**Hand-over after the visit: vertical take-off inspection drone**

The customer supplies aircraft to power-grid contractors, who fly them under their own names and repair them in their own workshops. They want an electric fixed-wing drone that takes off and lands vertically, to film power lines far from any runway. They expect to take 120 a year.

**Flight.** 2.5 hours on a charge, 15 kg at take-off, about 350 W in cruise. Live picture and control over 30 km. It must hold a hover in a force 6 wind and fly in light rain, from -15 to +45 °C.

**Camera.** Up to 0.8 kg of camera payload under the nose. The camera itself is theirs: 30 mm wide, 34 mm high, 57 mm long with its lens, 95 g, 4 W. It must look all round, and from the horizon to straight down. It must stay 100 mm clear of the ground when parked.

**Ground.** The landing pads are 3.5 m square and often rough. Count on touching down at 1 m/s. Chargers and test benches are set for a 45.6 V nominal supply.

**Transport.** The van racks take pieces up to 1.45 m long. Two people rig the aircraft at the roadside. Whatever comes off for the rack must come off without tools, and must not go back on in the wrong place.

**Safety.** The crew must be able to disable every motor by hand, without reaching through a propeller's circle and without relying on the autopilot.

**Repair.** A contractor's workshop should be able to change a damaged leg, a motor or the electronics without cutting the airframe open.

**Money.** The aim is a cost price of 9,000 euros without the camera, and no more than 20,000 euros for moulds and tools in total. Processes and suppliers are open.

# The design

**What the flight asks**

At 15 kg the weight is 147 N. I take three load cases: hover with one rotor at its peak, a 4 g gust or pull-up in cruise, and a 1 m/s touchdown on uneven ground.

**Minutes of hover, hours of cruise**

A plain multirotor of this mass needs about 2,300 W. Two packs of 22.8 V and 22 Ah hold 1,003 Wh, so it would land after 26 minutes. A wing has to carry the weight. Tilting rotors would save a motor, but put a loaded joint in each lift arm. I choose four fixed lift rotors and one pusher, each direct-drive.

A conventional tail would add a long, fragile piece to the van. I leave it out: swept wings, one elevon a side and tip winglets do its work. The price is that pitch and roll both hang on two elevons, each with only one servo. If one sticks, the autopilot lands on the lift rotors: it starts them once roll or pitch has strayed 15° from its command for a second; to be tested.

Span is 3.0 m, which leaves 0.25 m of pad beyond each tip. Wing area is about 0.70 m². At 24 m/s the lift coefficient is 147 / (0.70 × 353) = 0.6.

**Rotors clear of wing, pusher and hands**

The lift rotors stand 495 mm either side of the centre and 445 mm ahead and behind. Their 245 mm blades reach in to 250 mm from the centre, against the pusher's 201 mm. In plan the trailing edge passes 251 mm from a rear rotor's axis, so the rear discs only just clear the wing.

Between the front discs lies a 500 mm gap. A toggle switch under the nose is reached through it, and cuts the supply of all five controllers' input couplers.

**What the motors must give**

- **Lift.** Hover needs 37 N a rotor. The motor's peak of 1.8 N m at 6,600 rpm is 1.24 kW, which a 490 mm disc turns into about 65 N. Hover then takes about 1.8 × 37 / 65 = 1.0 N m, against 1.4 N m rated. Two 8 × 16 mm ball bearings carry the shaft.
- **Pusher.** With 10 inches of pitch, 24 m/s means 5,700 rpm before slip, so it turns faster. Some 280 W at the shaft is then under 0.47 N m, against 0.8 N m rated.
- **Arms.** 65 N at 334 mm bends the 22 × 20 mm carbon tube to 65 N/mm².

Each lift motor stands in a milled aluminium cup with its controller below. Air enters through holes in the lid and leaves under a turned cap that rotates with the propeller and keeps rain out.

**A wing that slides on and clicks**

A 13.9 mm carbon rod joins the wings through the body. The outer panel lifts 57 N at 1 g, centred 0.54 m outside the joint, so 4 g gives 123 N m. Over the rod's 264 mm³ that is 466 N/mm², under half the roughly 1,000 N/mm² at which pultruded carbon fails in compression. Outboard of the sleeve, two 10 × 1 mm carbon caps about 18 mm apart take over: 53 N m makes 2.9 kN, or 290 N/mm².

A round rod can't stop the wing from pitching. One front rotor alone gives 65 × 0.475 = 31 N m about it. A steel dowel 140 mm ahead takes this as 220 N, and a carbon box carries it from boom to wing root.

Bolting the wings on would need a tool. Instead a sprung bolt drops into a keyhole in the wing's tongue, and a button underneath frees it. The arms plug into the boom tubes and are drawn tight by hand collars. A key sets each arm upright, and a second pin fits it to its own socket only.

**Skins for 20,000 euros of tooling**

Laminated carbon shells would be lighter, but take hours of hand work for each skin. Injection moulds for skins 1.2 m long would exceed the tooling budget. I form the shells from polycarbonate sheet, which needs only simple moulds with draft: 1.2 mm on the body and 1 mm on the wings. Sheet that thin would buckle, so the wing skins are bonded all over to routed foam of 30 kg/m³. On it they wrinkle at about 20 N/mm²; at 4 g they stretch with the spar caps and carry 290 / 130,000 × 2,300 = 5 N/mm². Sun and air that warm them by 45 K add 0.00007 × 45 × 2,300 = 7 N/mm², which makes 12.

The other processes need little or no tooling either:

- Body, root and tip ribs, hatches, elevons and winglets are laser-sintered PA12, the hollow ones with ways out for the powder.
- Bulkheads, keels and spar webs are laser-cut plywood that slots together. Trays are routed phenolic laminate.
- Boom ribs and legs are laser-cut 7075-T6. Boom tubes, spigots and collars are turned 6061-T6, anodised.

**Elevons in frost**

An elevon is 704 mm long, more than the printer's bed, so it is bonded from two halves. PA12 shrinks by about 0.1 mm per metre and kelvin. Over the 680 mm between the outer hinges, 35 K makes 2.4 mm. The first hinge therefore locates the elevon; the others have 2.5 and 4 mm of play each way.

At 30 m/s and full throw I estimate 0.23 N m about the hinge. The servo gives 0.5 N m rated, through a 16 mm arm and an equal horn.

**The eye under the nose**

The camera sits in an 82 mm ball in a yoke. Two gimbal motors turn it without gears. A ball of about 0.2 kg, brought to 90°/s in 0.1 s, needs some 0.002 N m; the tilt motor gives 0.02 N m. Turning a whole pod of 0.8 kg, with its mass about 40 mm from the axis, needs 0.8 × 0.04² × 15.7 = 0.02 N m; the pan motor gives 0.05 N m. A slip ring passes through its hollow shaft. The back of the ball is a finned aluminium sink for the camera's 4 W, balanced by a solid front. Four rubber mounts carry the pod.

**Legs that bend first**

Each leg is a 24 × 6 mm strip. From the hardpoint's edge to the toe is 176 mm, so it yields at 503 × 144 / 176 = 410 N, eleven times its share of the weight. Bends have a 42 mm inside radius, seven times the thickness, because 7075-T6 cracks in tight ones. Two screws change a leg.

**Current and leads**

The packs in series give 45.6 V. Hover draws 2,300 / 45.6 = 50 A. A power board feeds each controller through its own fuse and plug. The feeders of the lift controllers are 2.5 mm² and cross the wing roots and arms in blind-mating plugs. Two thin pressure hoses from the flanks join at a tee before the airspeed sensor.

**Building and opening it**

Keels, frames, latches and front deck go into the lower shell, then the upper shell closes it. The power tray, board and autopilot enter through the rear hatch and come out the same way. The pusher unscrews from behind, and the pod hangs in from below. In the field both wings go on before any arm, and the batteries last.

**Check against the brief**

- **2.5 h:** missed with a reserve. Less 115 Wh for hover, the packs last 2.5 h at 350 W, down to empty. With a fifth kept back it is about 2 h. At the same weight the packs must hold (2.5 × 350 + 115) / 0.8 = 1,238 Wh. That is 253 Wh/kg, against 205 now; a pack that also gives the 175 A of all motors at their peak has to be found.
- **350 W:** missed on paper, and to be tested; my drag estimate suggests 420 W, and then 1.6 h. Fairings on the cups must save those 70 W; their shape has to be found by trial.
- **15 kg:** missed. The weight estimate is 15.5 kg before glue and paint, with the light wing foam; a denser one would add 0.4 kg. Would you accept the extra 0.5 kg, plus glue, paint and full payload?
- **0.8 kg payload:** the pod is estimated at 0.45 kg. The remaining 0.35 kg would bring the take-off mass to 15.85 kg and the balance about 7 mm forward; the packs' place and the trim have to be worked out for that, then to be tested.
- **Camera view:** the movement is met, ±180° of pan, 20° up to 100° down, but the legs stand in parts of the view to the side and rear; can you film past them? Both aerials stand on top, as one under the nose would be in the picture too. **Ground clearance:** met, 119 mm.
- **30 km link:** the radio is rated for it; to be tested.
- **Wind, rain, temperature:** to be tested. The camera's sink may run 28 K above the air on the ground, which is hot at 45 °C: at 73 °C it would burn fingers. So the autopilot cuts the pod's supply after two minutes on the ground, and gives it back at take-off or after a quarter of an hour. Camera and sink take up about 115 J/K, so 4 W warm them by 4 × 120 / 115 = 4 K in that time. If a flight leaves them 10 K above the air, they reach 59 °C. Metal burns at about 65 °C in one second, but at 55 °C in ten, so the pod still needs a warning label.
- **3.5 m pad:** met in size, 3.0 m. Landing within the 0.25 m left each side isn't shown: plain GNSS can be a metre out, so a more precise landing aid has to be chosen. **45.6 V:** met in the aircraft; each pack alone is 22.8 V, so a charger has to take the two in series. One pack alone on it could catch fire, so we must supply a series lead that is fixed to each charger, and stays open until both packs are plugged in; it has yet to be drawn.
- **1 m/s touchdown:** to be tested; I estimate yielding at about 1.5 m/s. The pusher's tips pass only 62 mm above the floor, 0.23 m behind the rear legs. On rough ground it must stop level, and needs a controller that parks it.
- **1.45 m rack:** met, 1.27 m for a wing. **No tools:** met for wings, arms and packs. The rear hatch, over the packs, has five captive thumb screws; the front one needs a key. A helper must steady the aircraft while one wing is off. **No mix-up:** met, the wings are handed and the arms coded.
- **Disabling by hand:** met for the five propeller motors; servos and gimbal stay live until one pack is unplugged. The rear hatch's thumb screws let the crew do that by hand.
- **Repair:** met for legs, motors, power board and autopilot. Only the motor feeders plug into the power board; its other leads have to be unsoldered first. A lift motor's 20 mm plug has to be taken off its leads first, because they pass through 11 mm holes. The units on the front deck are screwed from below, so that deck has to come out through the front hatch first; to be tested.
- **Cost:** not costed, neither the 9,000 euros nor the 20,000 for moulds and tools; both need suppliers' quotes before release. Formed sheet, printing and flat-cut parts serve it.

The model that follows has neither the larger packs nor the fairings yet, and shows the power board bare, without fuses and converters. It can't be released before the landing with a stuck elevon has been tested.

design.py (build123d, millimetres) builds the pieces and their assembly, and ends with product, the parts list, where each made piece names the folder of its shop programs. Its other words: bodies: what moves as one, the first standing still; joins: how the copies of a body hold; joints: a tree, each at 0 in the pose drawn; stops: copies that meet at the end of a range; loops: pins that close a linkage; springs: their two ends; cables: drawn only; order: each copy with the way it comes from, and how far; show: about six seconds of the product at work; in_place: wound, tied or threaded where it sits; yearly: how many are made in a year; spec: the ratings, loads, sizes and flows of such a product; drives: what moves each axis; tools: tool points with their payload; balances: it walks, flies, swims or balances. Part 1 of 4:

FILE: design.py
"""Fixed-wing VTOL inspection drone. X runs along the span, the nose points to -Y, Y = 0 lies midway between the lift rotors."""
import functools
import math
from bisect import bisect

from build123d import *


# ---------------------------------------------------------------- outer form
WING_Z = 263                                # chord plane and thrust line above the floor
ROOT_X, TIP_X = 260, 1488                   # wing joint and winglet joint
LE_Y, LE_SWEEP = -235, 0.317                # leading edge: on the centreline, and mm back a mm of span (17.6 deg)
TE_Y, TE_SWEEP = 94, 0.191
THICKNESS = 0.093                           # aerofoil inside the skins, 8 % thick
CAMBER_ROOT, CAMBER_TIP = 21, 3             # slightly reflexed mean line; the wing has no twist, and is trimmed by the shape of its elevons
NOSE_DROOP, DROOP_FROM, DROOP_LENGTH = 22, -150, 320
FUSELAGE = [                                # y, half width, height and depth as parts of it; a negative width closes the end
    (-490, -46, 0.62, 0.48), (-469, 0, 0.62, 0.49), (-450, 40, 0.63, 0.51), (-400, 73, 0.66, 0.59), (-330, 96, 0.68, 0.66),
    (-250, 106, 0.65, 0.70), (-160, 106, 0.62, 0.75), (-60, 100, 0.62, 0.80), (40, 88, 0.62, 0.87), (140, 65, 0.62, 0.93),
    (220, 45, 0.69, 0.90), (280, 35, 0.80, 0.82), (308, 26, 0.85, 0.85), (328, 0, 0.85, 0.85), (350, -36, 0.85, 0.85)]
FULLNESS = {1: 2.5, -1: 2.4}                # cross sections above and below the seam: 2 would be an ellipse
ROOT_FILLET, FILLET_FADE = 120, 270         # blend of wing and fuselage; it fades toward the tail
FAIRING_Y, FAIRING_X = 228, 238             # the trailing edge sweeps back to the tail
BUTT_LINES = [0, 15, 27, 36, 46, 57, 68, 78, 86, 94, 100, 106, 114, 123, 135, 148, 161, 175, 190, 205, 220, 235, 250, 265, 280]
TAIL_Y = 280
BODY_WALL, WING_WALL = 1.2, 1
RIM, GLUE = 0.09, 0.12                      # glue lines: each half to the parting, and frames to the skins
SEAM, BOND = 0.1, 0.2                       # play of bonded slots, and of bonded holes
SEAM_LAP, SEAM_X = 12, ((15, 220), (46, 100))                                         # glass tape inside the seam: lap on each shell, reach in front and behind
TAPE_T, TAPE_BED = 0.25, (0.3, 0.18)                                                  # its thickness, and the resin under it in front and behind
FRONT_HATCH = [(41, -449, 62), (72, -385, 160), (94, -213, 28)]                       # half outlines: x, y, corner radius
REAR_HATCH = [(58, -189, 120), (102, -173, 12), (102, 128, 18), (50, 142, 150)]
HATCH_GAP = 0.8
LEDGE, FRAME_LAP, FRAME_DEPTH = 6.5, 5, 5.4                                           # frames under the hatch openings
HATCH_T, GASKET, GASKET_GAP = 1.6, (4, 4), 2.8                                        # foam strip, and the room that squeezes it by 1.2
HATCH_INSIDE, GASKET_SEAT = BODY_WALL - HATCH_T, BODY_WALL - HATCH_T - GASKET_GAP
FRAME_FLOOR = [(-470, 200), (-470, 258.5), (-425, 258.5), (-350, 281.5), (-350, 200)]  # blunts the front frame on the steep sides of the nose
HATCH_SCREWS = {                            # so close that gasket and suction together lift the rim by only half the squeeze; the rear ones are turned by hand
    "front": [(0, -223), (78, -260), (-78, -260), (62, -378), (-62, -378)], "rear": [(0, 131), (91, -60), (-91, -60), (91, 95), (-91, 95)]}
HATCH_TONGUES, KEEPER = {"front": [0], "rear": [60, -60]}, 1                          # a washer keeps each screw in its hatch
HATCH_RIB, RIB_INSET = (2.4, 9), {"front": 25, "rear": 21}                            # width and depth; in from the edge, clear of the bosses
TOP_AERIAL, SIDE_AERIAL, GNSS_AT = (0, 159), (80, 160), (0, 218)                      # both aerials stand on top, out of the camera's view
AERIAL_BOSS, GNSS_D, GNSS_HOLES = 12, 40, [(-12, 0), (12, 0)]
SWITCH_AT, SWITCH_BOSS = (-76, -285), 20                                              # safety switch, reached from the nose, outside all five discs
BELLY_VENT, BELLY_VENTS_X = (8, 36), (-12, 0, 12)                                     # cooling air enters round the pod and leaves here, under the tail receiver's screws
TOP_ROD = [(6.25, 0), (6.25, 66), (4.5, 70), (4.5, 142), (3, 145)]                    # aerials: radius, height
SIDE_ROD = [(4.5, 0), (4.5, 12), (3.5, 15), (3.5, 45), (2, 47)]
PANEL_NUT = 1.7
PITOT_D, PITOT_TIP, PITOT_L, PITOT_NIPPLE = 4, -517, 90, (2, 7)
STATIC_AT, STATIC_PORT = (-380, 20), (9, 0.6, 4, 3)                                   # a port on each flank, where the pressure is the free stream's within 7 % of the head: y, below the seam; head and shank
STATIC_TEE, TEE_D = (50, -362), 4                                                     # it joins both ports, so that sideslip cancels
COWL_END, COWL_D = 314, 60
TAIL_FRAME, FIREWALL_SCREWS = 9, [(x, z) for x in (-29, 29) for z in (-7.5, 7.5)]
COWL_LUG, COWL_LUGS, COWL_SCREW = (12, 12, 26.5), (50, 130, 270), (6, 34.5)           # width, length, inner radius; the two lower lugs take a screw, so far back and out

# ---------------------------------------------------------------- inside the body
PLY, TRAY = 3, 2
PITOT_SLEEVE = (-462, -446)
FRONT_BULKHEAD_Y, REAR_BULKHEAD_Y = -202.5, 177                                       # front faces
SPAR_WEB_Y, SPAR_BOX_TOP, SADDLE_X = (16.4, 40.6), 276, (57, 108)
KEEL_X, KEEL_NOSE = 54, -392
FRONT_DECK_Z, BATTERY_DECK_Z, POWER_DECK_Z = 244, 208, 232
FRONT_DECK, POWER_TRAY_END, BLOCK, BLOCK_H = 3, 166, 12, 10
INSIDE_KEEL, OUTSIDE_KEEL = KEEL_X - BLOCK / 2 - SEAM, KEEL_X + PLY + BLOCK / 2 + SEAM
BLOCK_ROWS = {FRONT_DECK_Z: [(INSIDE_KEEL, -385), (INSIDE_KEEL, -232)], BATTERY_DECK_Z: [(INSIDE_KEEL, -168), (INSIDE_KEEL, 5)], POWER_DECK_Z: [(OUTSIDE_KEEL, 56), (INSIDE_KEEL, 128)]}
BATTERY, BATTERY_AT, PAD = (65, 192, 90), (34, -80), 3
BATTERY_Z = BATTERY_DECK_Z + TRAY + PAD
STRAP_Y, STRAP_W, STRAP_T = (-135, -50), 20, 1
BOARD, BOARD_R, BOARD_Y, BOARD_POST = (140, 76, 2), 3, 86, 10
BOARD_HOLES = [(x, y) for x in (-50, 50) for y in (-17.5, 32)]
PACK_WIRE, MOTOR_WIRE, PHASE_WIRE, PACK_HOLE = 7, 3.6, 4, 5                           # over the silicone of 10, 2.5 and 4 mm2
XT60, XT60_PITCH, XT60_HOLE, XT60_PLUG = (15.5, 8.1, 8), 7.2, 4.5, 16                 # Amass XT60: the socket's body, its pins, and the length of the plug on it
BOARD_PORTS = {                             # where leads leave the board, about its middle: on the left, and mirrored on the right
    "pack outer": (30, -31), "pack inner": (13, -31), "front rotor": (63.5, -28.5), "rear rotor": (63.5, -11.5), "servo": (65.5, 21), "enable": (41, 31), "12 V": (32, 31), "5 V": (22, 31)}
PUSHER_PORT, SWITCH_PORT, PHASE_SOCKETS = (7.5, 32.5), (-62, 33), (-8, 0, 8)
BOARD_Z = POWER_DECK_Z + TRAY + BOARD_POST
BOARD_TOP, AVIONICS_POST, DAMPER = BOARD_Z + BOARD[2], 18, 12
AVIONICS_Z = BOARD_TOP + AVIONICS_POST + DAMPER
LIFT_PLUGS, LIFT_PLUG = {"feed": (14, 1), "motor": (20, -1)}, (5, 6, 3)               # on a lift controller: width and end; height, depth and grip
UNITS = {                                   # bought cases: size, place on their tray, tapped holes in the base
    "autopilot": ((76, 44, 20), (0, 92), [(x, y) for x in (-32, 32) for y in (-16, 16)]),
    "pusher controller": ((64, 32, 16), (0, 146), [(-26, 0), (26, 0)]),
    "radio": ((76, 56, 20), (0, -248), [(x, y) for x in (-32, 32) for y in (-22, 22)]),
    "gimbal controller": ((36, 22, 9), (0, -297), [(-13, 0), (13, 0)]),
    "airspeed sensor": ((16, 26, 10), (48, -328), [(0, -8), (0, 8)]),
    "lift controller": ((40, 34, 10), (0, 0), [(-15, 0), (15, 0)])}
NOSE_GNSS_Y = -381

# ---------------------------------------------------------------- legs
LEG_Y, LEG_W, LEG_T, LEG_BEND, LEG_ANGLE = (-250, 82), 24, 6, 42, 55                  # 7075-T6 wants bends of seven times its thickness
LEG_ROOT, LEG_KNEE, LEG_TOE = 2, 78, 233
LEG_SCREW, LEG_BOLTS = 5, (10, 26)                                                    # far inside the edge that a leg prises over, so that they outlast it
HARDPOINT, HARDPOINT_Z, HARDPOINT_R = (2 * (KEEL_X + PLY + SEAM), 24, 48), 180, 3
HARDPOINT_POST, HARDPOINT_WAIST, HARDPOINT_POCKET = 8, 24, (90, 20, 10)               # a post at each end; the pocket's length, width and floor
GEAR_PLATE = [(-36, 18, 2), (40, 35.5, 2), (40, 49, 2), (-18, 49, 2), (-18, 41, 2), (-36, 41, 2)]   # behind and above the hardpoint's foot
GEAR_PLATE_T, GEAR_SCREWS = 2, [(-6, 33), (6, 43)]

# ---------------------------------------------------------------- wing
JOINER_Y, JOINER_Z, JOINER_D, SLEEVE_D, SLEEVE_END = 30, 264.4, 14, 16, 645
SLEEVE_PLUG, BUFFER, BUFFER_SQUEEZE = 8, (12, 3), 0.6                                 # a soft pad at each end of the joiner keeps the wing against its latch, without play
DOWEL_Y, PLUG_Y, LOCK_X, LOCK_Y, TONGUE = -110, -55, 250, -8, (22, 260, 265)
TONGUE_PLAY, TONGUE_LEAD, TONGUE_NOSE, TONGUE_RAMP = 0.3, 1.5, 16, (8.5, 0.9)         # the ramp lifts the latch bolt as the wing goes home: its length, and its height at the tip
BOLT_HEAD, BOLT_NECK, BOLT_STEM, BOLT_PLAY = (12, 8.8), (6, 1.8), (5, 9.7), 0.3       # diameter and length; the stem is the button under the wing
BOLT_POCKET, BOLT_LIFT, LATCH_BUSH, LATCH_FLANGE = (8, 7.3), 4.2, 4.2, (15, 1.2)
LATCH_SPRING = dict(wire=0.6, outer=7, coils=5, free=17, fitted=BOLT_POCKET[1] + BOLT_LIFT)   # 5 N on the bolt, 9 N when it is lifted
LATCH_Z = TONGUE[1] - TONGUE_PLAY
DOWEL, DOWEL_OUT, DOWEL_NOSE, DOWEL_BUSH = (7.95, 45), 30, (3, 8), (10, 8, 12)        # its nose finds the bush before tongue and plug arrive
ROOT_PLUG, BODY_RIB_X, ROOT_RIB_X, TIP_RIB_X = (14, 34, 10), 236, 276, 1474
FLOAT, CONTACT_PLAY = 1, 0.3                                                          # soft rubber round the root receptacle, and the give of the sprung contacts
BOX, BOX_WALL, BOX_PLUG, BOX_PEG = (50, 18), 0.8, (29, 15), 6                         # carbon box round the sleeve: it takes the boom's pitching to the root
CABLE_WINDOW, CABLE_WINDOW_Y, GROMMET, BOOM_RIB = (28, 8), -26, 0.6, 3                # through the boom and both its ribs
SPAR_ROOT_Y, SPAR_ROOT_HOLLOW, WEB_LAP = 19, (-5, 8), 20
CORE_FROM, CORE_TO, TAPE_TO = 0.015, 0.9, 0.05                                        # foam cores, and glass tape round their noses: parts of the chord
ROTOR_DUCT, SERVO_DUCT, DUCT_FLOOR = 31, 7, -4                                        # grooves for the leads in the top of the cores
MAIN_SPAR, REAR_SPAR, WEB, CAP = 0.47, 0.72, 2, (10, 1)                               # parts of the chord
SKIN_EDGE, HINGE_LINE, ELEVON_X, ELEVON_L = 0.745, 0.765, 780, 704
ELEVON_GAPS, HINGE_PLAY = (1.2, 3.5), (0.4, 2.5, 4)                                   # the first hinge locates; the tip moves 2.6 in at -20 C and 2 out at 50 C, and the print scatters
ELEVON_RISE, ELEVON_HOLLOW = 6, 0.75                                                  # the trailing edge rises toward the tip, by 10 deg there: reflex and washout for cruise
HINGES_U, BRACKET_T, PRINT_WALL = (12, ELEVON_L / 2, ELEVON_L - 12), 1.5, 0.9
HINGE_WIRE, WIRE_FROM, KNUCKLE = (2, 726), 2.3, 24                                    # one wire through all three hinges, drawn out at the tip once the winglet is off
HINGE_BLOCK, BRACKET_W, BRACKET_L = (14, 7, 12), 4, 20
SERVO, SERVO_V, SERVO_U, SERVO_LUGS = (35, 30, 10), -94, -12, [(12, -120), (12, -82)]               # along (u) and behind (v) the hinge
ARM_U, ARM_T, HORN = 25.5, 2, 16                                                      # servo arm and horn
BALL_U, ELEVON_THROW = ARM_U + ARM_T + 4.5, 25
SERVO_BAY, SERVO_LEDGE = (-31, 37, -127, -76.5), -6.4
SERVO_SOCKET, SERVO_SOCKET_V, SERVO_PLUG = (14, 11, 5), -110, (14, 8, 2.7)
COVER_SCREWS = [(u, v) for u in (-26, 32.5) for v in (-122.5, -81)]
WINGLET_X, WINGLET_T, WINGLET_WEB = 1494, 0.075, 1.6
WINGLET = [(188, 380, 398), (190, 366, 408), (195, 348, 415), (202, 329, 416), (WING_Z - 4, 229, 386), (WING_Z + 4, 229, 387),   # z, leading and trailing edge
           (490, 383, 478), (505, 394, 484), (516, 405, 488), (524, 417, 489), (530, 431, 484), (533, 444, 475), (534, 454, 466)]
WINGLET_PINS, WINGLET_SCREWS, WINGLET_DRAINS = (0.12, 0.64), (0.24, 0.52), (0.33, 0.43)   # parts of the tip chord

# ---------------------------------------------------------------- booms and drives
BOOM_X, BOOM_Z, ROTOR_Y = 495, 260, 445
STUB_Y, MOUTH_Y = (-93, 221), (-108, 236)
SOCKET_D, SOCKET_ID, SOCKET_FLATS, SOCKET_BORE, SOCKET_DEPTH = 24, 19, 22, 20, 56.5
MATE_GAP = 0.5                                                                        # between the connector's halves, so that the collar clamps the spigot's flange alone
THREAD_D, THREAD_P, THREAD_L = 27, 1.5, 14
KEY_D, KEY_AT, KEY_SLOT, KEY_FLARE = 3, 13, 15, 1.2                                   # the key is in its slot before collar or contacts meet
CODES = (200, 140, 240, 100)                                                          # a second pin, so far round from the key, fits each arm to its own socket only
RECEPTACLE_PIN, SPIGOT_PIN, CUP_PIN = 53, 32, 49                                      # cross pins that clock receptacle, tube and cup to the key
BOOM_RIB_X = (BOOM_X - SOCKET_FLATS / 2 - SEAM - BOOM_RIB, BOOM_X + SOCKET_FLATS / 2 + SEAM)
ARM_D, ARM_ID = 22, 20
SPIGOT_L, SPIGOT_ID, FLANGE_D, FLANGE_T, ARM_PLUG_L = 40, 14, 25, 3, 30
COLLAR_D, COLLAR_L, COLLAR_NOSE, COLLAR_GRIP, COLLAR_TAPER = 31, 31, 26, 13, (7, 11)
COLLAR_CORD, COLLAR_GROOVE = 1.5, (24.4, 5, 7)                                        # O-ring that keeps the collar from shaking loose: groove diameter, from, to
CUP_D, CUP_BORE, CUP_TOP, CUP_BOTTOM, DECK_TOP, DECK_T = 75, 71, 19.5, -22, -5, 3     # from the boom axis
NECK_D, NECK_PAD, NECK_END, NECK_FLOOR, PAD_W, PAD_R = 27, 40, 58, 39, 29, 6.5
LID_D, LID_T, LID_RIM, LID_PCD, LID_ANGLES, LOBE_R, POCKET_R = 79, 2, 2, 65, (30, 150, 270), 4.5, 4.5
WIRE_HOLE, WIRE_DROP, DECK_WINDOW, VENT_D = 12, -4.5, (22, 10, 29), 11
CAP_D, CAP_T, CAP_SKIRT = 78, 3, 3.5
LIFT_MOTOR = dict(d=69, h=29, base=(50, 5), shaft=8, bore=0, bearing=(16, 5), teeth=24, feet=(4, 30), hub=(3, 20, 6), nose=13)
PUSHER_MOTOR = dict(d=50, h=43, base=(44, 6), shaft=8, bore=0, bearing=(16, 5), teeth=12, feet=(4, 30), hub=None, nose=26, leads=17.5)
PAN_MOTOR = dict(d=35, h=20, base=(35, 8), shaft=8, bore=6, bearing=(12, 2.5), teeth=12, feet=(2.5, 28), hub=(2.5, 19, 4), nose=0)
TILT_MOTOR = dict(d=28, h=14, base=(28, 4.5), shaft=4, bore=0, bearing=(7, 2), teeth=12, feet=(2.5, 19), hub=(2.5, 11, 4), nose=0)
HUB_D, HUB_H, PLATE_D, PLATE_T, PUSHER_HUB_H, PUSHER_ANGLE = 32, 8, 30, 2, 12, -48
CAP_Z = DECK_TOP + LIFT_MOTOR["h"] + PLATE_T                                          # a second propeller plate lifts the cap off the bell's vents; it flings their air out under its skirt
BLADE_CAMBER = 0.04
LIFT_BLADE = [(10, 24, 6, 0, 3.5, 0), (38, 28, 5, 11, 5, 0), (62, 43, 4.6, 15, 6, 1), (88, 54, 4.2, 14, 7, 3), (140, 50, 3.2, 10, 7, 2),   # radius, chord, thickness, angle, height, lead
              (195, 40, 2.4, 8, 8, 1), (235, 31, 1.6, 6, 8, 0), (245, 27, 1.2, 6, 8, 0)]
PUSHER_BLADE = [(9, 20, 9, 0, 6, 0), (36, 26, 6.5, -26, 5, 0), (65, 40, 5, -30, 3, 2), (95, 43, 4, -23, 2, 3), (140, 36, 3, -16, 2, 2), (190, 25, 1.8, -12, 2, 0), (201, 22, 1.3, -11, 2, 0)]

# ---------------------------------------------------------------- camera pod, about the ball's centre
POD_Y, POD_Z, POD_OPENING = -328, 160, 100
POD_PAN, POD_TILT, PAN_RANGE, TILT_RANGE = -12, 10, (-180, 180), (-20, 100)
BALL_R, BALL_HALF, BALL_WALL, BALL_SPLIT, WINDOW_D = 41, 33, 1.8, -25, 30
YOKE_X, YOKE_T, CHEEK_R, YOKE_R, YOKE_TOP, SKIRT_Z = 34, 4.5, 24, 46.5, 49, 24
CAMERA, CAMERA_BACK, CAMERA_SCREWS, FACE_SCREWS = (30, 42, 34), 23, [(0, -9), (0, 9)], [(0, -25), (0, 25)]
SINK_D, SINK_BASE, SINK_TOP, SINK_RIM = 60, 2, 38, 26.5                               # the back of the ball is the camera's heat sink; the shell's rim ends beside it
SINK_SLOT, SINK_PITCH, SINK_SLOTS, SINK_DECK = 6, 7.6, 7, 2.5
SINK_SCREWS = [(x, y) for x in (-2 * SINK_PITCH, 2 * SINK_PITCH) for y in (-21.5, 21.5)]
CHEEK_SCREW_Z, STUB_SCREWS, RING_SCREWS = 30, [(-10, 0), (10, 0)], [(-9, 0), (9, 0)]
TILT_SEAT = (19.04, 5)                                                                # the 6800 bearing is bonded in
TILT_STOPS = (-25, 105)                                                               # a pin in the ball meets the ends of a slot in the yoke, under the cheek
STOP_PIN, STOP_SEAT, STOP_R, STOP_PLAY = (3, 12), (2.95, 5), 16.5, 0.5                # the pin is pressed in, and stands out of the slot for pliers
POD_PLATE_T, RING_FLANGE, POD_DAMPERS = 3, 2.5, [(x, y) for x in (-30, 30) for y in (-30, 30)]
POD_PLATE_Z = YOKE_TOP + PAN_MOTOR["h"]
CLEAR = {2.2: 2.5, 2.5: 2.9, 3: 3.4, 4: 4.5, 5: 5.5}                                  # clearance holes
PILOT = 1.75                                                                          # for 2.2 thread-forming screws
UP = (Align.CENTER, Align.CENTER, Align.MIN)


# ---------------------------------------------------------------- sketches and features
def rounded(corners):
    """A flat face through corners (x, y) or (x, y, radius)."""
    face = Face(Wire.make_polygon([c[:2] for c in corners]))
    for x, y, radius in (c for c in corners if len(c) > 2 and c[2]):
        face = face.fillet_2d(radius, [face.vertices().sort_by_distance((x, y, 0))[0]])
    return face if face.normal_at().Z > 0 else -face


def oblong(x0, x1, y0, y1, radius=0):
    return rounded([(x0, y0, radius), (x1, y0, radius), (x1, y1, radius), (x0, y1, radius)])


def disc(d, x=0, y=0):
    return Face(Wire.make_circle(d / 2, Plane((x, y, 0))))


def both_sides(half):
    return [*half, *((-c[0], *c[1:]) for c in half[::-1])]


def grown(face, amount):
    return Face(face.outer_wire().offset_2d(amount)) if amount else face


def prism(face, z0, z1, plane=Plane.XY):
    return Solid.extrude(face.moved(Pos(0, 0, z0)), (0, 0, z1 - z0)).moved(plane.location)


def centred(width, height, radius=0):
    return oblong(-width / 2, width / 2, -height / 2, height / 2, radius)


def block(x0, x1, y0, y1, z0, z1):
    return Solid.make_box(x1 - x0, y1 - y0, z1 - z0, Plane((x0, y0, z0)))


def circle_of(pcd, angles=(45, 135, 225, 315)):
    return [(pcd / 2 * math.cos(math.radians(a)), pcd / 2 * math.sin(math.radians(a))) for a in angles]


def bosses(places, d, z0, z1, plane=Plane.XY):
    add([prism(disc(d, *place), z0, z1, plane) for place in places])


def holes(places, d, z0, z1, plane=Plane.XY):
    add([prism(disc(d, *place), z0, z1, plane) for place in places], mode=Mode.SUBTRACT)


def pockets(faces, z0, z1, plane=Plane.XY):
    add([prism(face, z0, z1, plane) for face in faces], mode=Mode.SUBTRACT)


def half_section(points):
    """A profile (radius, z) to revolve about Z."""
    return rounded(points).moved(Plane.XZ.location)


def plate(outline, thickness, windows=(), drilled=()):
    """A flat piece: its outline, less windows and holes (d, places)."""
    with BuildPart() as flat:
        with BuildSketch():
            add(outline)
            for window in windows:
                add(window, mode=Mode.SUBTRACT)
            for d, places in drilled:
                with Locations(*places):
                    Circle(d / 2, mode=Mode.SUBTRACT)
        extrude(amount=thickness)
    return flat.part


def other_hand(part, plane=Plane.YZ):
    with BuildPart() as mirrored:
        add(part)
        mirror(about=plane, mode=Mode.REPLACE)
    return mirrored.part


# ---------------------------------------------------------------- the skin
def leading(x):
    return LE_Y + LE_SWEEP * abs(x)


def trailing(x):
    return TE_Y + TE_SWEEP * abs(x)


def chord(x):
    return trailing(x) - leading(x)


def aerofoil(x, s, side):
    """Height of the wing's inside above (side 1) or below (-1) the chord plane, at the part s of the chord."""
    camber = CAMBER_ROOT + (CAMBER_TIP - CAMBER_ROOT) * (abs(x) - ROOT_X) / (TIP_X - ROOT_X)
    return (1 - s) * (chord(x) * THICKNESS * math.sqrt(s) * (1 + 0.35 * s) + side * camber * s * (0.8 - s))


def parting(y):
    """Height of the seam between the body shells."""
    return WING_Z - NOSE_DROOP * (min(y - DROOP_FROM, 0) / DROOP_LENGTH) ** 2


@functools.cache
def fuselage(y):
    """The rows of FUSELAGE, faired: square of the half width, height and depth."""
    rows = [(r[0], r[1] * abs(r[1]), *r[2:]) for r in FUSELAGE]
    k = min(max(bisect(rows, (y,)) - 1, 0), len(rows) - 2)
    before, a, b, after = rows[max(k - 1, 0)], rows[k], rows[k + 1], rows[min(k + 2, len(rows) - 1)]
    h = b[0] - a[0]
    t = (y - a[0]) / h
    return [(1 + 2 * t) * (1 - t) ** 2 * a[i] + t * (1 - t) ** 2 * h * (b[i] - before[i]) / (b[0] - before[0])
            + t * t * (3 - 2 * t) * b[i] + t * t * (t - 1) * h * (after[i] - a[i]) / (after[0] - a[0]) for i in (1, 2, 3)]


def blend(x, y, h, side):
    """Fuselage and wing with the fillet between them: negative inside the body, at h above or below the seam."""
    square, above, below = fuselage(y)
    n, up = FULLNESS[side], h / (above if side > 0 else below)
    body = math.sqrt(0.75 * (abs(x) ** n + abs(up) ** n) ** (2 / n) + 0.25 * (x * x + up * up) - square + 110 ** 2) - 110
    x = math.hypot(x, 40 * max(1 - (x / 200) ** 2, 0) ** 2)
    front, back = leading(x), trailing(x) + FAIRING_Y * max(1 - x / FAIRING_X, 0) ** 2
    nose = (THICKNESS * chord(x)) ** 2 / (back - front)
    depth = (y - front) * (nose + front - y) if y <= front else -(y - back) ** 2 if y >= back else aerofoil(x, (y - front) / (back - front), side) ** 2
    wing = math.sqrt(h * h - depth + 30 ** 2) - 30
    fillet = ROOT_FILLET / (1 + (max(y + 100, 0) / FILLET_FADE) ** 3)
    return min(body, wing) - fillet / 6 * max(1 - abs(body - wing) / fillet, 0) ** 3


def boundary(form, inside, outside):
    for _ in range(30):
        middle = (inside + outside) / 2
        inside, outside = (middle, outside) if form(middle) <= 0 else (inside, middle)
    return inside


def skin_point(x, y, side):
    """A point on the inside of a body shell, and the outward normal there."""
    h = boundary(lambda v: blend(x, y, v, side), 0, 120)
    form = lambda a, b, c: blend(a, b, side * (c - parting(b)), side)
    z, e = parting(y) + side * h, 0.01
    normal = Vector(form(x + e, y, z) - form(x - e, y, z), form(x, y + e, z) - form(x, y - e, z), form(x, y, z + e) - form(x, y, z - e))
    return Vector(x, y, z + side * RIM), (normal * 1e4).normalized()


def seam_point(x, end):
    """Where a butt line meets the seam at the front (end 0) or back (-1), and the level normal there."""
    y = boundary(lambda v: blend(x, v, 0, 1), 0, FUSELAGE[end][0])
    out, e = y + (0.2 if end else -0.2), 0.01
    normal = Vector(blend(x + e, out, 0, 1) - blend(x - e, out, 0, 1), blend(x, out + e, 0, 1) - blend(x, out - e, 0, 1), 0)
    return Vector(x, y, parting(y)), (normal * 1e4).normalized()


@functools.cache
def butt_line(x, side):
    (a, front), (b, back), lift = seam_point(x, 0), seam_point(x, -1), Vector(0, 0, side * RIM)
    between = [skin_point(x, a.Y + (b.Y - a.Y) * (1 - math.cos(math.pi * k / 32)) / 2, side) for k in range(1, 32)]
    blunt = lambda p, n, way: (p, n + way * 0.7 * n.Z ** 2)          # the edges are trimmed square to the seam
    return [(a + lift, front), blunt(*between[0], front), *between[1:-1], blunt(*between[-1], back), (b + lift, back)]


def curve(points):
    return Edge.make_spline(points, parameters=list(range(len(points))))


def between(inner, outer):
    """The solid between two nets of butt lines, each lofted in strips of four."""
    faces, starts = [], range(0, len(inner) - 1, 3)
    for k in starts:
        pair = [Shell.make_loft([Wire([curve(line)]) for line in net[k:k + 4]]).face() for net in (inner, outer)]
        shared = [inner[j][0] + inner[j][-1] for j in (k, k + 3) if 0 < j < len(inner) - 1]
        faces += pair + [Face.make_surface_from_curves(a, b) for a, b in zip(*(face.edges() for face in pair))
                         if all((a @ 0 + a @ 1 - ends).length > 0.01 for ends in shared)]
    return Solid(Shell(faces)).fix()


def butt_lines(side, reach=BUTT_LINES[-1]):
    return [butt_line(x, side) for x in sorted({way * x for x in BUTT_LINES if x <= reach for way in (-1, 1)})]


@functools.cache
def body_layer(side, low, high, reach=BUTT_LINES[-1]):
    """The layer from low to high outside the inner face of a body shell."""
    return between(*([[p + n * offset for p, n in line] for line in butt_lines(side, reach)] for offset in (low, high)))


def body_shell(side):
    return body_layer(side, 0, BODY_WALL) & block(BOND - ROOT_X, ROOT_X - BOND, -500, TAIL_Y, 0, 400)


def hatch_outline(half, amount=0):
    return grown(rounded(both_sides(half)), amount)


def hatch_prism(half, amount):
    return prism(hatch_outline(half, amount), 200, 400)


def under_skin(xs, ys, side):
    """The height that keeps a glue line from a body shell at all of these places."""
    return side * min(side * p.Z - GLUE / max(abs(n.Z), 0.15) for x in xs for y in ys for p, n in [skin_point(x, y, side)])


def cross_section(y, reach=None):
    """The room inside the body for a former whose front face stands at y."""
    ys = (y, y + PLY)
    reach = reach or min(boundary(lambda x: blend(x, v, 4, side), 0, 300) for v in ys for side in (1, -1)) - 2 * BOND
    count = 48 if reach > 100 else 24
    xs = [-reach * (math.cos(math.pi * k / count) if reach < 200 else 1 - 2 * k / count) for k in range(count + 1)]
    top, bottom = ([(x, under_skin([x], ys, side)) for x in xs] for side in (1, -1))
    return Face(Wire([curve(bottom), Edge.make_line(bottom[-1], top[-1]), curve(top[::-1]), Edge.make_line(top[0], bottom[0])]))


def hatch_screw_planes(which):
    """On the inside of the skin, with Y toward the nearest edge of the opening."""
    seats = [(*skin_point(x, y, 1), Vector(x, 0) if x else Vector(0, 1)) for x, y in HATCH_SCREWS[which]]
    return [Plane(point, x_dir=edge.cross(normal), z_dir=normal) for point, normal, edge in seats]


def mount_face(place, side, d):
    """Height of the flat face of a mount that stands just proud of the skin."""
    return side * math.ceil(max(side * skin_point(place[0] + dx, place[1] + dy, side)[0].Z for dx, dy in circle_of(d, range(0, 360, 45))) + 2)


def hardpoint_outline(play=0):
    return centred(HARDPOINT[0] + 2 * play, HARDPOINT[1] + 2 * play, HARDPOINT_R + play)


def belly_windows():
    vents = [centred(*BELLY_VENT, BELLY_VENT[0] / 2 - SEAM).moved(Pos(x, GNSS_AT[1])) for x in BELLY_VENTS_X]
    return [*(hardpoint_outline(0.3).moved(Pos(0, y)) for y in LEG_Y), *vents]


# ---------------------------------------------------------------- body shells and hatches
TOP_OPENINGS = [(AERIAL_BOSS + 0.6, TOP_AERIAL), (AERIAL_BOSS + 0.6, SIDE_AERIAL), (GNSS_D + 0.6, GNSS_AT)]
BELLY_OPENINGS = [(POD_OPENING, (0, POD_Y)), (SWITCH_BOSS + 0.6, SWITCH_AT), (12, (LOCK_X, LOCK_Y)), (12, (-LOCK_X, LOCK_Y))]
PITOT_Z, PITOT_NOTCH = parting(FUSELAGE[1][0]), 5
TAIL = Plane((0, TAIL_Y + SEAM, WING_Z), x_dir=(1, 0, 0), z_dir=(0, 1, 0))


def static_seat(way):
    """On the outside of the lower shell, with Z pointing out."""
    y, below = STATIC_AT
    point, normal = skin_point(way * boundary(lambda x: blend(x, y, below, -1), 0, 150), y, -1)
    return Plane(point + normal * BODY_WALL, z_dir=normal)


STATIC_SEATS, STATIC_HOLE = [static_seat(way) for way in (1, -1)], STATIC_PORT[2] + BOND


def make_upper_shell():
    with BuildPart() as shell:
        add(body_shell(1))
        pockets([hatch_outline(FRONT_HATCH), hatch_outline(REAR_HATCH), *(disc(d, *at) for d, at in TOP_OPENINGS)], 200, 400)
        holes([(0, PITOT_Z)], PITOT_NOTCH, 464, 475, Plane.XZ)
    return shell.part


def make_lower_shell():
    with BuildPart() as shell:
        add(body_shell(-1))
        pockets([*belly_windows(), *(disc(d, *at) for d, at in BELLY_OPENINGS)], 150, 270)
        holes([(0, PITOT_Z)], PITOT_NOTCH, 464, 475, Plane.XZ)
        for seat in STATIC_SEATS:
            holes([(0, 0)], STATIC_HOLE, -4, 1, seat)
    return shell.part


def band(a, b):
    """Two curves, closed at their ends."""
    return Wire([a, Edge.make_line(a @ 1, b @ 1), b, Edge.make_line(b @ 0, a @ 0)])


def seam_section(x, end):
    """The tape as it lies against both shells, square to the seam at a butt line."""
    seam, outward = seam_point(x, end)
    inward = lambda h: boundary(lambda d: blend(seam.X - d * outward.X, seam.Y - d * outward.Y, abs(h), 1 if h >= 0 else -1), 2 * SEAM_LAP, -1)
    reach = {side: boundary(lambda h: math.hypot(h, inward(side * h)) - SEAM_LAP, 0, SEAM_LAP) for side in (1, -1)}

    def spot(h, offset):
        normal = Vector(0.02, inward(h - 0.01) - inward(h + 0.01)).normalized() * offset
        p = seam - outward * (inward(h) + normal.X)
        return Vector(p.X, p.Y, parting(p.Y) + h + normal.Y)
    heights = [k / 4 * reach[1 if k > 0 else -1] for k in range(-4, 5)]
    return band(*(curve([spot(h, offset) for h in heights]) for offset in (TAPE_BED[end], TAPE_BED[end] + TAPE_T)))


@functools.cache
def seam_tape(end):
    """Laid half in the lower shell and cured, it guides the upper one down and laps their seam; along the trailing edge the shells meet as a wedge, which the glue fills."""
    x0, x1 = SEAM_X[end]
    lines = [x for x in BUTT_LINES if x0 <= x <= x1]
    return Solid.make_loft([seam_section(x, end) for x in sorted([*lines, *((a + b) / 2 for a, b in zip(lines, lines[1:]))])])


def hatch(half, which):
    """Tongues under the front edge hook beneath the frame, and screws hold the rest down; a rib keeps the rim on the gasket between them."""
    inset, (width, depth), edge = RIB_INSET[which], HATCH_RIB, half[0][1]
    under = lambda outside, inside: hatch_outline(half, -outside) - hatch_outline(half, -inside)
    with BuildPart() as lid:
        add(body_layer(1, -depth, BODY_WALL / 2, 114) & prism(under(inset, inset + width), 200, 400))
        for x in HATCH_TONGUES[which]:
            add(body_layer(1, -FRAME_DEPTH - 2.6, -FRAME_DEPTH - BOND, 94) & prism((hatch_outline(half, -3) & oblong(x - 12, x + 12, edge, edge + 28)).face(), 200, 400))
            add(body_layer(1, -FRAME_DEPTH - 1.3, BODY_WALL / 4, 94) & prism((hatch_outline(half, -LEDGE - 4.5) & oblong(x - 11, x + 11, edge, edge + 27)).face(), 200, 400))
        add(body_layer(1, HATCH_INSIDE, BODY_WALL, 114) & hatch_prism(half, -HATCH_GAP))
        for seat in hatch_screw_planes(which):
            holes([(0, 0)], CLEAR[3], -3, 4, seat)
    return lid.part


def make_front_hatch():
    return hatch(FRONT_HATCH, "front")


def make_rear_hatch():
    return hatch(REAR_HATCH, "rear")


HATCH_BOSS = HATCH_INSIDE - KEEPER - 0.04


def hatch_frame(half, which):
    """Bonded under the opening: a ledge for the gasket, and a blind boss for each hatch screw."""
    with BuildPart() as frame:
        add(body_layer(1, -FRAME_DEPTH, -GLUE, 114) & prism(hatch_outline(half, FRAME_LAP - (which == "front")) - hatch_outline(half, -LEDGE), 200, 400))
        add(body_layer(1, GASKET_SEAT, 2, 114) & hatch_prism(half, 0), mode=Mode.SUBTRACT)
        if which == "front":
            pockets([rounded(FRAME_FLOOR)], -100, 100, Plane.YZ)
        for seat in hatch_screw_planes(which):
            bosses([(0, 0)], 9, -10, HATCH_BOSS, seat)
            add(prism(oblong(-4, 4, 0, 10.5), -8, GASKET_SEAT - 1.4, seat))
            holes([(0, 0)], 4, -8.5, 1, seat)
    return frame.part


def make_front_hatch_frame():
    return hatch_frame(FRONT_HATCH, "front")


def make_rear_hatch_frame():
    return hatch_frame(REAR_HATCH, "rear")


def hatch_gasket(half):
    """Silicone foam strip, drawn free; the hatch squeezes it by 30 %."""
    with BuildPart() as gasket:
        add(body_layer(1, GASKET_SEAT, GASKET_SEAT + GASKET[1], 114))
        add(prism(hatch_outline(half, -1.2) - hatch_outline(half, -1.2 - GASKET[0]), 200, 400), mode=Mode.INTERSECT)
    return gasket.part


def skin_mount(place, side, d, drilled):
    """A flanged cup, bonded from inside, whose flat floor stands through the skin."""
    face = mount_face(place, side, d)
    inner = side * math.floor(min(side * skin_point(place[0] + dx, place[1] + dy, side)[0].Z for dx, dy in circle_of(d, range(0, 360, 45))) - 4)
    with BuildPart() as mount:
        add(body_layer(side, -2.2, -GLUE, 94 if place[0] else 36) & prism(disc(d + 10, *place), 150, 400))
        bosses([place], d, *sorted((inner, face)))
        holes([place], d - 3, *sorted((inner - 5 * side, face - 2.5 * side)))
        for size, places in drilled:
            holes([(place[0] + x, place[1] + y) for x, y in places], size, face - 5, face + 5)
    return mount.part


def make_top_aerial_mount():
    return skin_mount(TOP_AERIAL, 1, AERIAL_BOSS, [(6.5, [(0, 0)])])


def make_side_aerial_mount():
    return skin_mount(SIDE_AERIAL, 1, AERIAL_BOSS, [(6.5, [(0, 0)])])


def make_switch_mount():
    return skin_mount(SWITCH_AT, -1, SWITCH_BOSS, [(6.3, [(0, 0)])])


def make_gnss_mount():
    return skin_mount(GNSS_AT, 1, GNSS_D, [(CLEAR[3], GNSS_HOLES), (8, [(0, 0)])])


def tail_ring(y, offset):
    """Round the tail, so far outside the inner face of the shells."""
    spokes = [(c, s, boundary(lambda v: blend(v * c, y, abs(v * s), 1 if s >= 0 else -1), 0, 80) + offset) for c, s in circle_of(2, range(0, 360, 15))]
    return [(r * c, y, WING_Z + r * s) for c, s, r in spokes]


def ring_loft(*rings):
    return Solid.make_loft([Wire([Edge.make_spline(points, periodic=True, parameters=list(range(25)))]) for points in rings], True)


def cowl_cone(offset, end_d, past=0):
    front, back = tail_ring(TAIL_Y + SEAM, offset), [(x, COWL_END, WING_Z + z) for x, z in circle_of(end_d, range(0, 360, 15))]
    more = past / (COWL_END - TAIL_Y - SEAM)
    return ring_loft(*([Vector(a) + (Vector(b) - Vector(a)) * t for a, b in zip(front, back)] for t in (-more, 1 + more)))


COWL_SEATS = [Plane(TAIL.from_local_coords((*circle_of(2 * COWL_SCREW[1], [angle])[0], COWL_SCREW[0])), x_dir=(0, 1, 0), z_dir=(c, 0, -s))
              for angle in COWL_LUGS[:2] for c, s in circle_of(2, [angle])]


def make_tail_frame():
    """Bonded in the shells. The firewall is screwed to it from behind, so that the pusher motor comes out with it; three lugs carry the cowl."""
    back, (width, length, inner) = TAIL_Y + SEAM - PLY, COWL_LUG
    with BuildPart() as frame:
        add([prism(oblong(inner, 40, -width / 2, width / 2).moved(Rot(0, 0, angle)), -PLY - 1, length, TAIL) for angle in COWL_LUGS])
        add(cowl_cone(-0.3 - BOND, COWL_D - 4 - 2 * BOND, PLY + 2), mode=Mode.INTERSECT)
        add(ring_loft(*(tail_ring(y, -1) for y in (back - TAIL_FRAME, back))))
        add([body_layer(side, -2.5, -GLUE, 68) & block(-60, 60, back - TAIL_FRAME, back, 200, 300) for side in (1, -1)])
        pockets([centred(48, 38, 10)], -PLY - TAIL_FRAME, 0, TAIL)
        holes(FIREWALL_SCREWS, 4, -PLY - 7.5, -PLY, TAIL)
        for seat in COWL_SEATS:
            holes([(0, 0)], PILOT, -10, 0, seat)
    return frame.part


def make_tail_cowl():
    """It slides over the lugs and takes two screws from below; the cone ends round the pusher motor with a gap for its cooling air."""
    with BuildPart() as cowl:
        add(cowl_cone(BODY_WALL + RIM, COWL_D))
        for seat in COWL_SEATS:
            bosses([(0, 0)], 6, -2, 0, seat)
        add(cowl_cone(-0.3, COWL_D - 4, 0.5), mode=Mode.SUBTRACT)
        for seat in COWL_SEATS:
            holes([(0, 0)], CLEAR[2.2], -5, 0, seat)
    return cowl.part


def make_pitot_mount():
    """A pad in the chin, with a web up to the probe's sleeve."""
    y0, y1 = PITOT_SLEEVE
    web = [*((y, skin_point(0, y, -1)[0].Z + 2.4) for y in range(y0, y1 + 1, 4)), (y1, PITOT_Z), (y0, PITOT_Z)]
    with BuildPart() as mount:
        add(body_layer(-1, -2.5, -GLUE, 36) & prism(oblong(-12, 12, y0 - 1, y1 + 2), 200, 400))
        add(prism(rounded(web), -1.5, 1.5, Plane.YZ))
        bosses([(0, PITOT_Z)], PITOT_D + 4, -y1, -y0, Plane.XZ)
        holes([(0, PITOT_Z)], PITOT_D + SEAM, -y1, -y0, Plane.XZ)
    return mount.part


# ---------------------------------------------------------------- frames of the body
def keel_slots(top):
    return [oblong(x - SEAM, x + PLY + SEAM, 150, top) for x in (KEEL_X, -KEEL_X - PLY)]


def make_front_bulkhead():
    window = rounded(both_sides([(108, 250, 8), (96, 294, 20), (50, 315, 40)]))
    return plate(cross_section(FRONT_BULKHEAD_Y, 135), PLY, [window, oblong(-42, 42, 200, 234, 10), *keel_slots(199), *(oblong(x - 14, x + 14, 220, 240, 8) for x in (-80, 80))])


def spar_web(y):
    windows = [oblong(-110, 110, SPAR_BOX_TOP, 400, 8), oblong(-44, 44, 214, 246, 10), *keel_slots(214), *(oblong(x - 16, x + 16, 226, 245, 7) for x in (-78, 78))]
    return plate(cross_section(y, BODY_RIB_X - BOND), PLY, windows)


def make_front_spar_web():
    return spar_web(SPAR_WEB_Y[0])


def make_rear_spar_web():
    return spar_web(SPAR_WEB_Y[1])


def make_rear_bulkhead():
    return plate(cross_section(REAR_BULKHEAD_Y), PLY, [rounded(both_sides([(30, 224, 14), (48, 244, 14), (48, 278, 10), (26, 292, 20)]))], [(14, [(x, WING_Z) for x in (-72, 72)])])


def make_firewall():
    outline, leads = rounded(both_sides([(10, -20, 8), (33.5, -11, 4), (33.5, 11, 4), (10, 20, 8)])), PUSHER_MOTOR["leads"]
    return plate(outline, PLY, [oblong(x - 3, x + 3, -7.5, 7.5, 2.5) for x in (-leads, leads)], [(CLEAR[4], circle_of(PUSHER_MOTOR["feet"][1])), (14, [(0, 0)]), (CLEAR[3], FIREWALL_SCREWS)])


def make_sleeve_saddle():
    half = (SPAR_WEB_Y[1] - SPAR_WEB_Y[0] - PLY) / 2 - SEAM
    return plate(oblong(-half, half, -17, SPAR_BOX_TOP - JOINER_Z), PLY, drilled=[(SLEEVE_D + BOND, [(0, 0)])])


def make_keel():
    tail = REAR_BULKHEAD_Y - SEAM
    belly = [(y, under_skin([KEEL_X + PLY], [y], -1)) for y in (KEEL_NOSE + (tail - KEEL_NOSE) * k / 28 for k in range(29))]
    top = [belly[-1], (tail, POWER_DECK_Z + 8), (tail - 9, POWER_DECK_Z + 8), (tail - 9, POWER_DECK_Z), (SPAR_WEB_Y[0] + PLY, POWER_DECK_Z), (SPAR_WEB_Y[0] + PLY, BATTERY_DECK_Z + 6),
           (SPAR_WEB_Y[0] - SEAM, BATTERY_DECK_Z + 6), (SPAR_WEB_Y[0] - SEAM, BATTERY_DECK_Z), (FRONT_BULKHEAD_Y + 1, BATTERY_DECK_Z), (FRONT_BULKHEAD_Y + 1, FRONT_DECK_Z), (KEEL_NOSE, FRONT_DECK_Z), belly[0]]
    slots = [oblong(y - SEAM, y + PLY + SEAM, floor - SEAM, 300) for y, floor in ((FRONT_BULKHEAD_Y, 199), *((y, 214) for y in SPAR_WEB_Y))]
    seats = [oblong(y - HARDPOINT[1] / 2 - SEAM, y + HARDPOINT[1] / 2 + SEAM, 150, HARDPOINT_Z + HARDPOINT[2] + SEAM) for y in LEG_Y]
    straps = [oblong(y - STRAP_W / 2 - 2, y + STRAP_W / 2 + 2, BATTERY_DECK_Z - 2, 300) for y in STRAP_Y]
    return plate(Face(Wire([curve(belly), *Wire.make_polygon(top, close=False).edges()])), PLY, [*slots, *seats, *straps, oblong(-345, -280, 216, 234, 8)])


def make_tray_block():
    with BuildPart() as piece:
        extrude(oblong(-BLOCK / 2, BLOCK / 2, -BLOCK / 2, BLOCK / 2, 1), -BLOCK_H)
        holes([(0, 0)], 4, -BLOCK_H, 0)
    return piece.part


def block_places(z):
    return [(way * x, y) for x, y in BLOCK_ROWS[z] for way in (1, -1)]


def unit_places(name):
    _, (x, y), places = UNITS[name]
    return [(x + dx, y + dy) for dx, dy in places]


BOARD_POSTS = [(x, BOARD_Y + y) for x, y in BOARD_HOLES]
POD_SCREWS = [(x, POD_Y + y) for x, y in POD_DAMPERS]
FRONT_UNIT_SCREWS = [*unit_places("radio"), *unit_places("gimbal controller"), *unit_places("airspeed sensor"), *((x, NOSE_GNSS_Y + y) for x, y in GNSS_HOLES)]
POWER_UNIT_SCREWS = [*BOARD_POSTS, *unit_places("pusher controller")]

def make_front_deck():
    outline = rounded(both_sides([(34, -404, 8), (58, -390, 8), (64, -340, 8), (64, FRONT_BULKHEAD_Y - 2, 4)]))
    return plate(outline, FRONT_DECK, [disc(28, 0, POD_Y), oblong(-48, -26, POD_Y - 18, POD_Y + 18, 6)],
                 [(CLEAR[3], [*block_places(FRONT_DECK_Z), *POD_SCREWS, *FRONT_UNIT_SCREWS]), (6, [(0, NOSE_GNSS_Y)])])


def make_battery_tray():
    edge = BATTERY_AT[0] + BATTERY[0] / 2 + STRAP_T / 2
    slots = [oblong(x - 2.2, x + 2.2, y - STRAP_W / 2 - 2, y + STRAP_W / 2 + 2, 2) for x in (-edge, 0, edge) for y in STRAP_Y]
    windows = [oblong(x - 16, x + 16, -116, -69, 8) for x in (-28, 28)]
    return plate(oblong(-74, 74, -186, SPAR_WEB_Y[0] - 1, 5), TRAY, [*slots, *windows], [(CLEAR[3], block_places(BATTERY_DECK_Z))])


def make_battery_pad():
    """Non-slip rubber under one pack, thicker than the tray's screw heads."""
    return plate(oblong(-30, 30, -76, 76, 5), PAD)


def make_power_tray():
    outline = rounded(both_sides([(68, SPAR_WEB_Y[1] + PLY + 1, 4), (68, 132, 8), (52, POWER_TRAY_END, 6)]))
    return plate(outline, TRAY, [oblong(-32, 32, 60, 112, 8)], [(CLEAR[3], [*block_places(POWER_DECK_Z), *POWER_UNIT_SCREWS])])


def make_avionics_tray():
    """It stands on the power board's posts, and leaves the board's sockets open from above."""
    (_, front), (x, back), (_, width, _), (_, y) = BOARD_POSTS[0], BOARD_POSTS[-1], *UNITS["autopilot"][:2]
    ear = [(x - 8, y - width / 2, 2), (x - 8, front - 6, 3), (x + 6, front - 6, 5), (x + 6, back + 6, 5), (x - 8, back + 6, 3), (x - 8, y + width / 2, 2)]
    return plate(rounded(both_sides(ear)), TRAY, [oblong(-22, 22, y - 12, y + 12, 6)], [(CLEAR[3], [*BOARD_POSTS, *unit_places("autopilot")])])


# The motors' sockets: place, and the angle from minus to plus. Those on the right are turned round, because the wings are mirrored and the arms are not.
MOTOR_SOCKETS = [*(((way * BOARD_PORTS[name][0], BOARD_PORTS[name][1]), 90 * way) for way in (1, -1) for name in ("front rotor", "rear rotor")), (PUSHER_PORT, 180)]


def poles(place, angle):
    """Plus, then minus."""
    return [(place[0] + x, place[1] + y) for x, y in circle_of(XT60_PITCH, (angle, angle + 180))]


def make_power_board():
    """Bare, with the holes for its posts, the pack wires and the motors' sockets."""
    packs = both_sides([BOARD_PORTS["pack outer"], BOARD_PORTS["pack inner"]])
    return plate(centred(*BOARD[:2], BOARD_R), BOARD[2], drilled=[(3.2, BOARD_HOLES), (PACK_HOLE, packs), (XT60_HOLE, [pin for socket in MOTOR_SOCKETS for pin in poles(*socket)])])


# ---------------------------------------------------------------- legs
HARDPOINT_BOLTS = [(way * x, 0) for way in (1, -1) for x in LEG_BOLTS]
LEG_ANKLE = LEG_KNEE + (HARDPOINT_Z - LEG_T) / math.tan(math.radians(LEG_ANGLE))


def hardpoint_pocket():
    return centred(*HARDPOINT_POCKET[:2], 5.5)


def make_hardpoint():
    """The keels stand on its posts, and the gear plates are screwed to their ends."""
    length, _, height = HARDPOINT
    with BuildPart() as bar:
        extrude(hardpoint_outline(), height)
        pockets([centred(length - 2 * HARDPOINT_POST, 40)], HARDPOINT_WAIST, height)
        pockets([hardpoint_pocket()], HARDPOINT_POCKET[2], height)
        holes(HARDPOINT_BOLTS, LEG_SCREW, 0, HARDPOINT_POCKET[2])
        holes(GEAR_SCREWS, 4, -length, length, Plane.YZ)
    return bar.part


def make_gear_plate():
    """Bonded on the outside of a keel, it spreads the drag of a landing along the plywood."""
    return plate(rounded(GEAR_PLATE), GEAR_PLATE_T, drilled=[(4.2, GEAR_SCREWS)])


def make_leg():
    shift = LEG_T / 2 * math.tan(math.radians(LEG_ANGLE / 2))
    side = [(LEG_ROOT, HARDPOINT_Z), (LEG_KNEE + shift, HARDPOINT_Z, LEG_BEND + LEG_T), (LEG_ANKLE + shift, LEG_T, LEG_BEND), (LEG_TOE, LEG_T),
            (LEG_TOE, 0), (LEG_ANKLE - shift, 0, LEG_BEND + LEG_T), (LEG_KNEE - shift, HARDPOINT_Z - LEG_T, LEG_BEND), (LEG_ROOT, HARDPOINT_Z - LEG_T)]
    with BuildPart() as leg:
        extrude(half_section(side), LEG_W / 2, both=True)
        ends = leg.edges().filter_by(Axis.Z).group_by(Axis.X)
        fillet(ends[0] + ends[-1], 4)
        holes([(x, 0) for x in LEG_BOLTS], CLEAR[LEG_SCREW], HARDPOINT_Z - LEG_T, HARDPOINT_Z)
    return leg.part


# ---------------------------------------------------------------- wing; the left one lies toward +X
def chord_line(x, s):
    return leading(x) + s * chord(x)


def wing_curve(x, side, offset):
    """Half an aerofoil, offset outward from the inside of the skin."""
    points = []
    for k in range(21):
        s = (1 - math.cos(math.pi * k / 20)) / 2
        slope = (aerofoil(x, s + 1e-4, side) - aerofoil(x, s - 1e-4, side)) / (2e-4 * chord(x)) if 0 < k < 20 else 0
        normal = Vector(-1.05 * slope, 1).normalized()
        edges = {0: (-1.05, 0), 1: normal * 1.25, 19: (0.65 * (1 - s) * chord(x), 0.95), 20: (0.85, 0)}      # the sheet stays full round both edges
        dy, dz, *_ = edges.get(k, normal)
        points.append(Vector(x, chord_line(x, s) + offset * dy, WING_Z + side * (aerofoil(x, s, side) + offset * dz)))
    return points


def wing_half(side, offset, past=0):
    """The wing above or below the chord plane, with a drafted skirt beyond that plane."""
    sections = []
    for x in (ROOT_X + BOND - past, TIP_X - BOND + past):
        points = wing_curve(x, side, offset)
        skirt = [points[-1], points[-1] + Vector(0, 0.3, -3 * side), points[0] + Vector(0, -0.3, -3 * side), points[0]]
        sections.append(Wire([curve(points), *Wire.make_polygon(skirt, close=False).edges()]))
    return Solid.make_loft(sections, True)


def blister(side, offset, past=0):
    r, drop = SOCKET_D / 2 + GLUE + offset, WING_Z - BOOM_Z
    if side > 0:
        arc = [(-r - BOND, WING_Z), (0, BOOM_Z + r + 0.03), (r + BOND, WING_Z)]
    else:
        arc = [(-r, BOOM_Z - 0.4), (0, BOOM_Z - r), (r, BOOM_Z - 0.4)]
    foot = [arc[-1], (r + 2 * BOND, WING_Z - side * drop), (-r - 2 * BOND, WING_Z - side * drop), arc[0]]
    section = Face(Wire([Edge.make_three_point_arc(*arc), *Wire.make_polygon(foot, close=False).edges()]))
    return prism(section.moved(Pos(BOOM_X, 0)), -STUB_Y[1] - past, -STUB_Y[0] + past, Plane.XZ)


def line_plane(s, x):
    """Along a line of the wing at the part s of the chord: X outboard, Y aft, Z up."""
    return Plane((x, chord_line(x, s), WING_Z), x_dir=(1, chord_line(x + 1, s) - chord_line(x, s), 0), z_dir=(0, 0, 1))


HINGE = line_plane(HINGE_LINE, ELEVON_X)


def behind_hinge(u, s):
    """How far the line at the part s of the chord lies behind the hinge, at u along it."""
    a, b = (HINGE.to_local_coords(Vector(x, chord_line(x, s), WING_Z)) for x in (ROOT_X, TIP_X))
    return a.Y + (b.Y - a.Y) * (u - a.X) / (b.X - a.X)


def elevon_opening():
    u0, u1 = -ELEVON_GAPS[0], ELEVON_L + ELEVON_GAPS[1]
    return rounded([(u0, 70), (u0, behind_hinge(u0, SKIN_EDGE), 2), (u1, behind_hinge(u1, SKIN_EDGE), 2), (u1, 70)])


def servo_opening(play=0):
    return oblong(SERVO_BAY[0] + play, SERVO_BAY[1] - play, SERVO_BAY[2] + play, SERVO_BAY[3] - play, 4 - play)


@functools.cache
def wing_skin(side):
    with BuildPart() as skin:
        add([wing_half(side, WING_WALL), blister(side, WING_WALL)])
        add(block(0, 1600, -300, 500, *sorted((WING_Z + side * RIM, WING_Z + side * 40))), mode=Mode.INTERSECT)
        add([wing_half(side, 0, 2), blister(side, 0, 2)], mode=Mode.SUBTRACT)
        pockets([elevon_opening(), *[servo_opening()] * (side < 0)], -30, 30, HINGE)
    return skin.part


def make_left_upper_skin():
    return wing_skin(1)


def make_left_lower_skin():
    return wing_skin(-1)


def make_right_upper_skin():
    return other_hand(wing_skin(1))


def make_right_lower_skin():
    return other_hand(wing_skin(-1))


def wing_depth(xs, y, side):
    """The room above or below the chord plane that keeps a glue line from the skin at all of xs."""
    def room(x):
        s = (y - leading(x)) / chord(x)
        return aerofoil(x, s, side) - GLUE * math.hypot(1, (aerofoil(x, s + 1e-4, side) - aerofoil(x, s, side)) / (1e-4 * chord(x)))
    return min(map(room, xs))


def rib_outline(xs, back=None):
    """In y and the height above the chord plane."""
    front, back = chord_line(max(xs), 0.015), back or chord_line(min(xs), 0.93)
    ys = [front + (back - front) * (0.1 * k / 20 + 0.9 * (k / 20) ** 2) for k in range(21)]
    top, bottom = ([(y, side * wing_depth(xs, y, side)) for y in ys] for side in (1, -1))
    return Face(Wire([curve(bottom), Edge.make_line(bottom[-1], top[-1]), curve(top[::-1]), Edge.make_line(top[0], bottom[0])]))


def rib_plane(x):
    return Plane((x, 0, WING_Z), x_dir=(0, 1, 0), z_dir=(1, 0, 0))


def wing_room(x0, x1):
    return Solid.make_loft([rib_outline([x]).outer_wire().moved(rib_plane(x).location) for x in (x0, x1)], True)


def cap_face(x, side):
    """Height of a spar cap's outer face over the chord plane."""
    return side * min(wing_depth([x], chord_line(x, MAIN_SPAR) + dy, side) for dy in (-CAP[0] * 0.52, CAP[0] * 0.52))


SLEEVE_HOLE = (SLEEVE_D + BOND, [(JOINER_Y, JOINER_Z - WING_Z)])


def cable_window(inset=0):
    """In y and the height above the chord plane."""
    width, height = (size - 2 * inset for size in CABLE_WINDOW)
    return centred(width, height, height / 2 - SEAM).moved(Pos(CABLE_WINDOW_Y, 0))


BOX_BACK = JOINER_Y + SLEEVE_D / 2 + BOND + BOX_WALL
BOX_FRONT = BOX_BACK - BOX[0]
BOX_X, BOX_PLUG_AT = (ROOT_RIB_X + BOND, BOOM_RIB_X[0] - BOND), (BOX_FRONT + BOX_WALL + SEAM + BOX_PLUG[0] / 2, JOINER_Z - WING_Z)


def box_plug_outline():
    return centred(BOX_PLUG[0], BOX[1] - 2 * (BOX_WALL + SEAM), 1)


def make_box_plug():
    """Bonded in the outer end of the torsion box, and on the boom rib, where its peg lies."""
    with BuildPart() as plug:
        extrude(box_plug_outline(), -BOX_PLUG[1])
        chamfer(plug.edges().group_by(Axis.Z)[0], 0.6)
        bosses([(0, 0)], BOX_PEG - BOND, 0, BOOM_RIB - BOND)
    return plug.part


def make_inner_boom_rib():
    x = BOOM_RIB_X[0]
    return plate(rib_outline([x, x + BOOM_RIB]), BOOM_RIB, [cable_window()], [SLEEVE_HOLE, (BOX_PEG, [BOX_PLUG_AT])])


def make_outer_boom_rib():
    x = BOOM_RIB_X[1]
    return plate(rib_outline([x, x + BOOM_RIB]), BOOM_RIB, [cable_window()], [SLEEVE_HOLE])
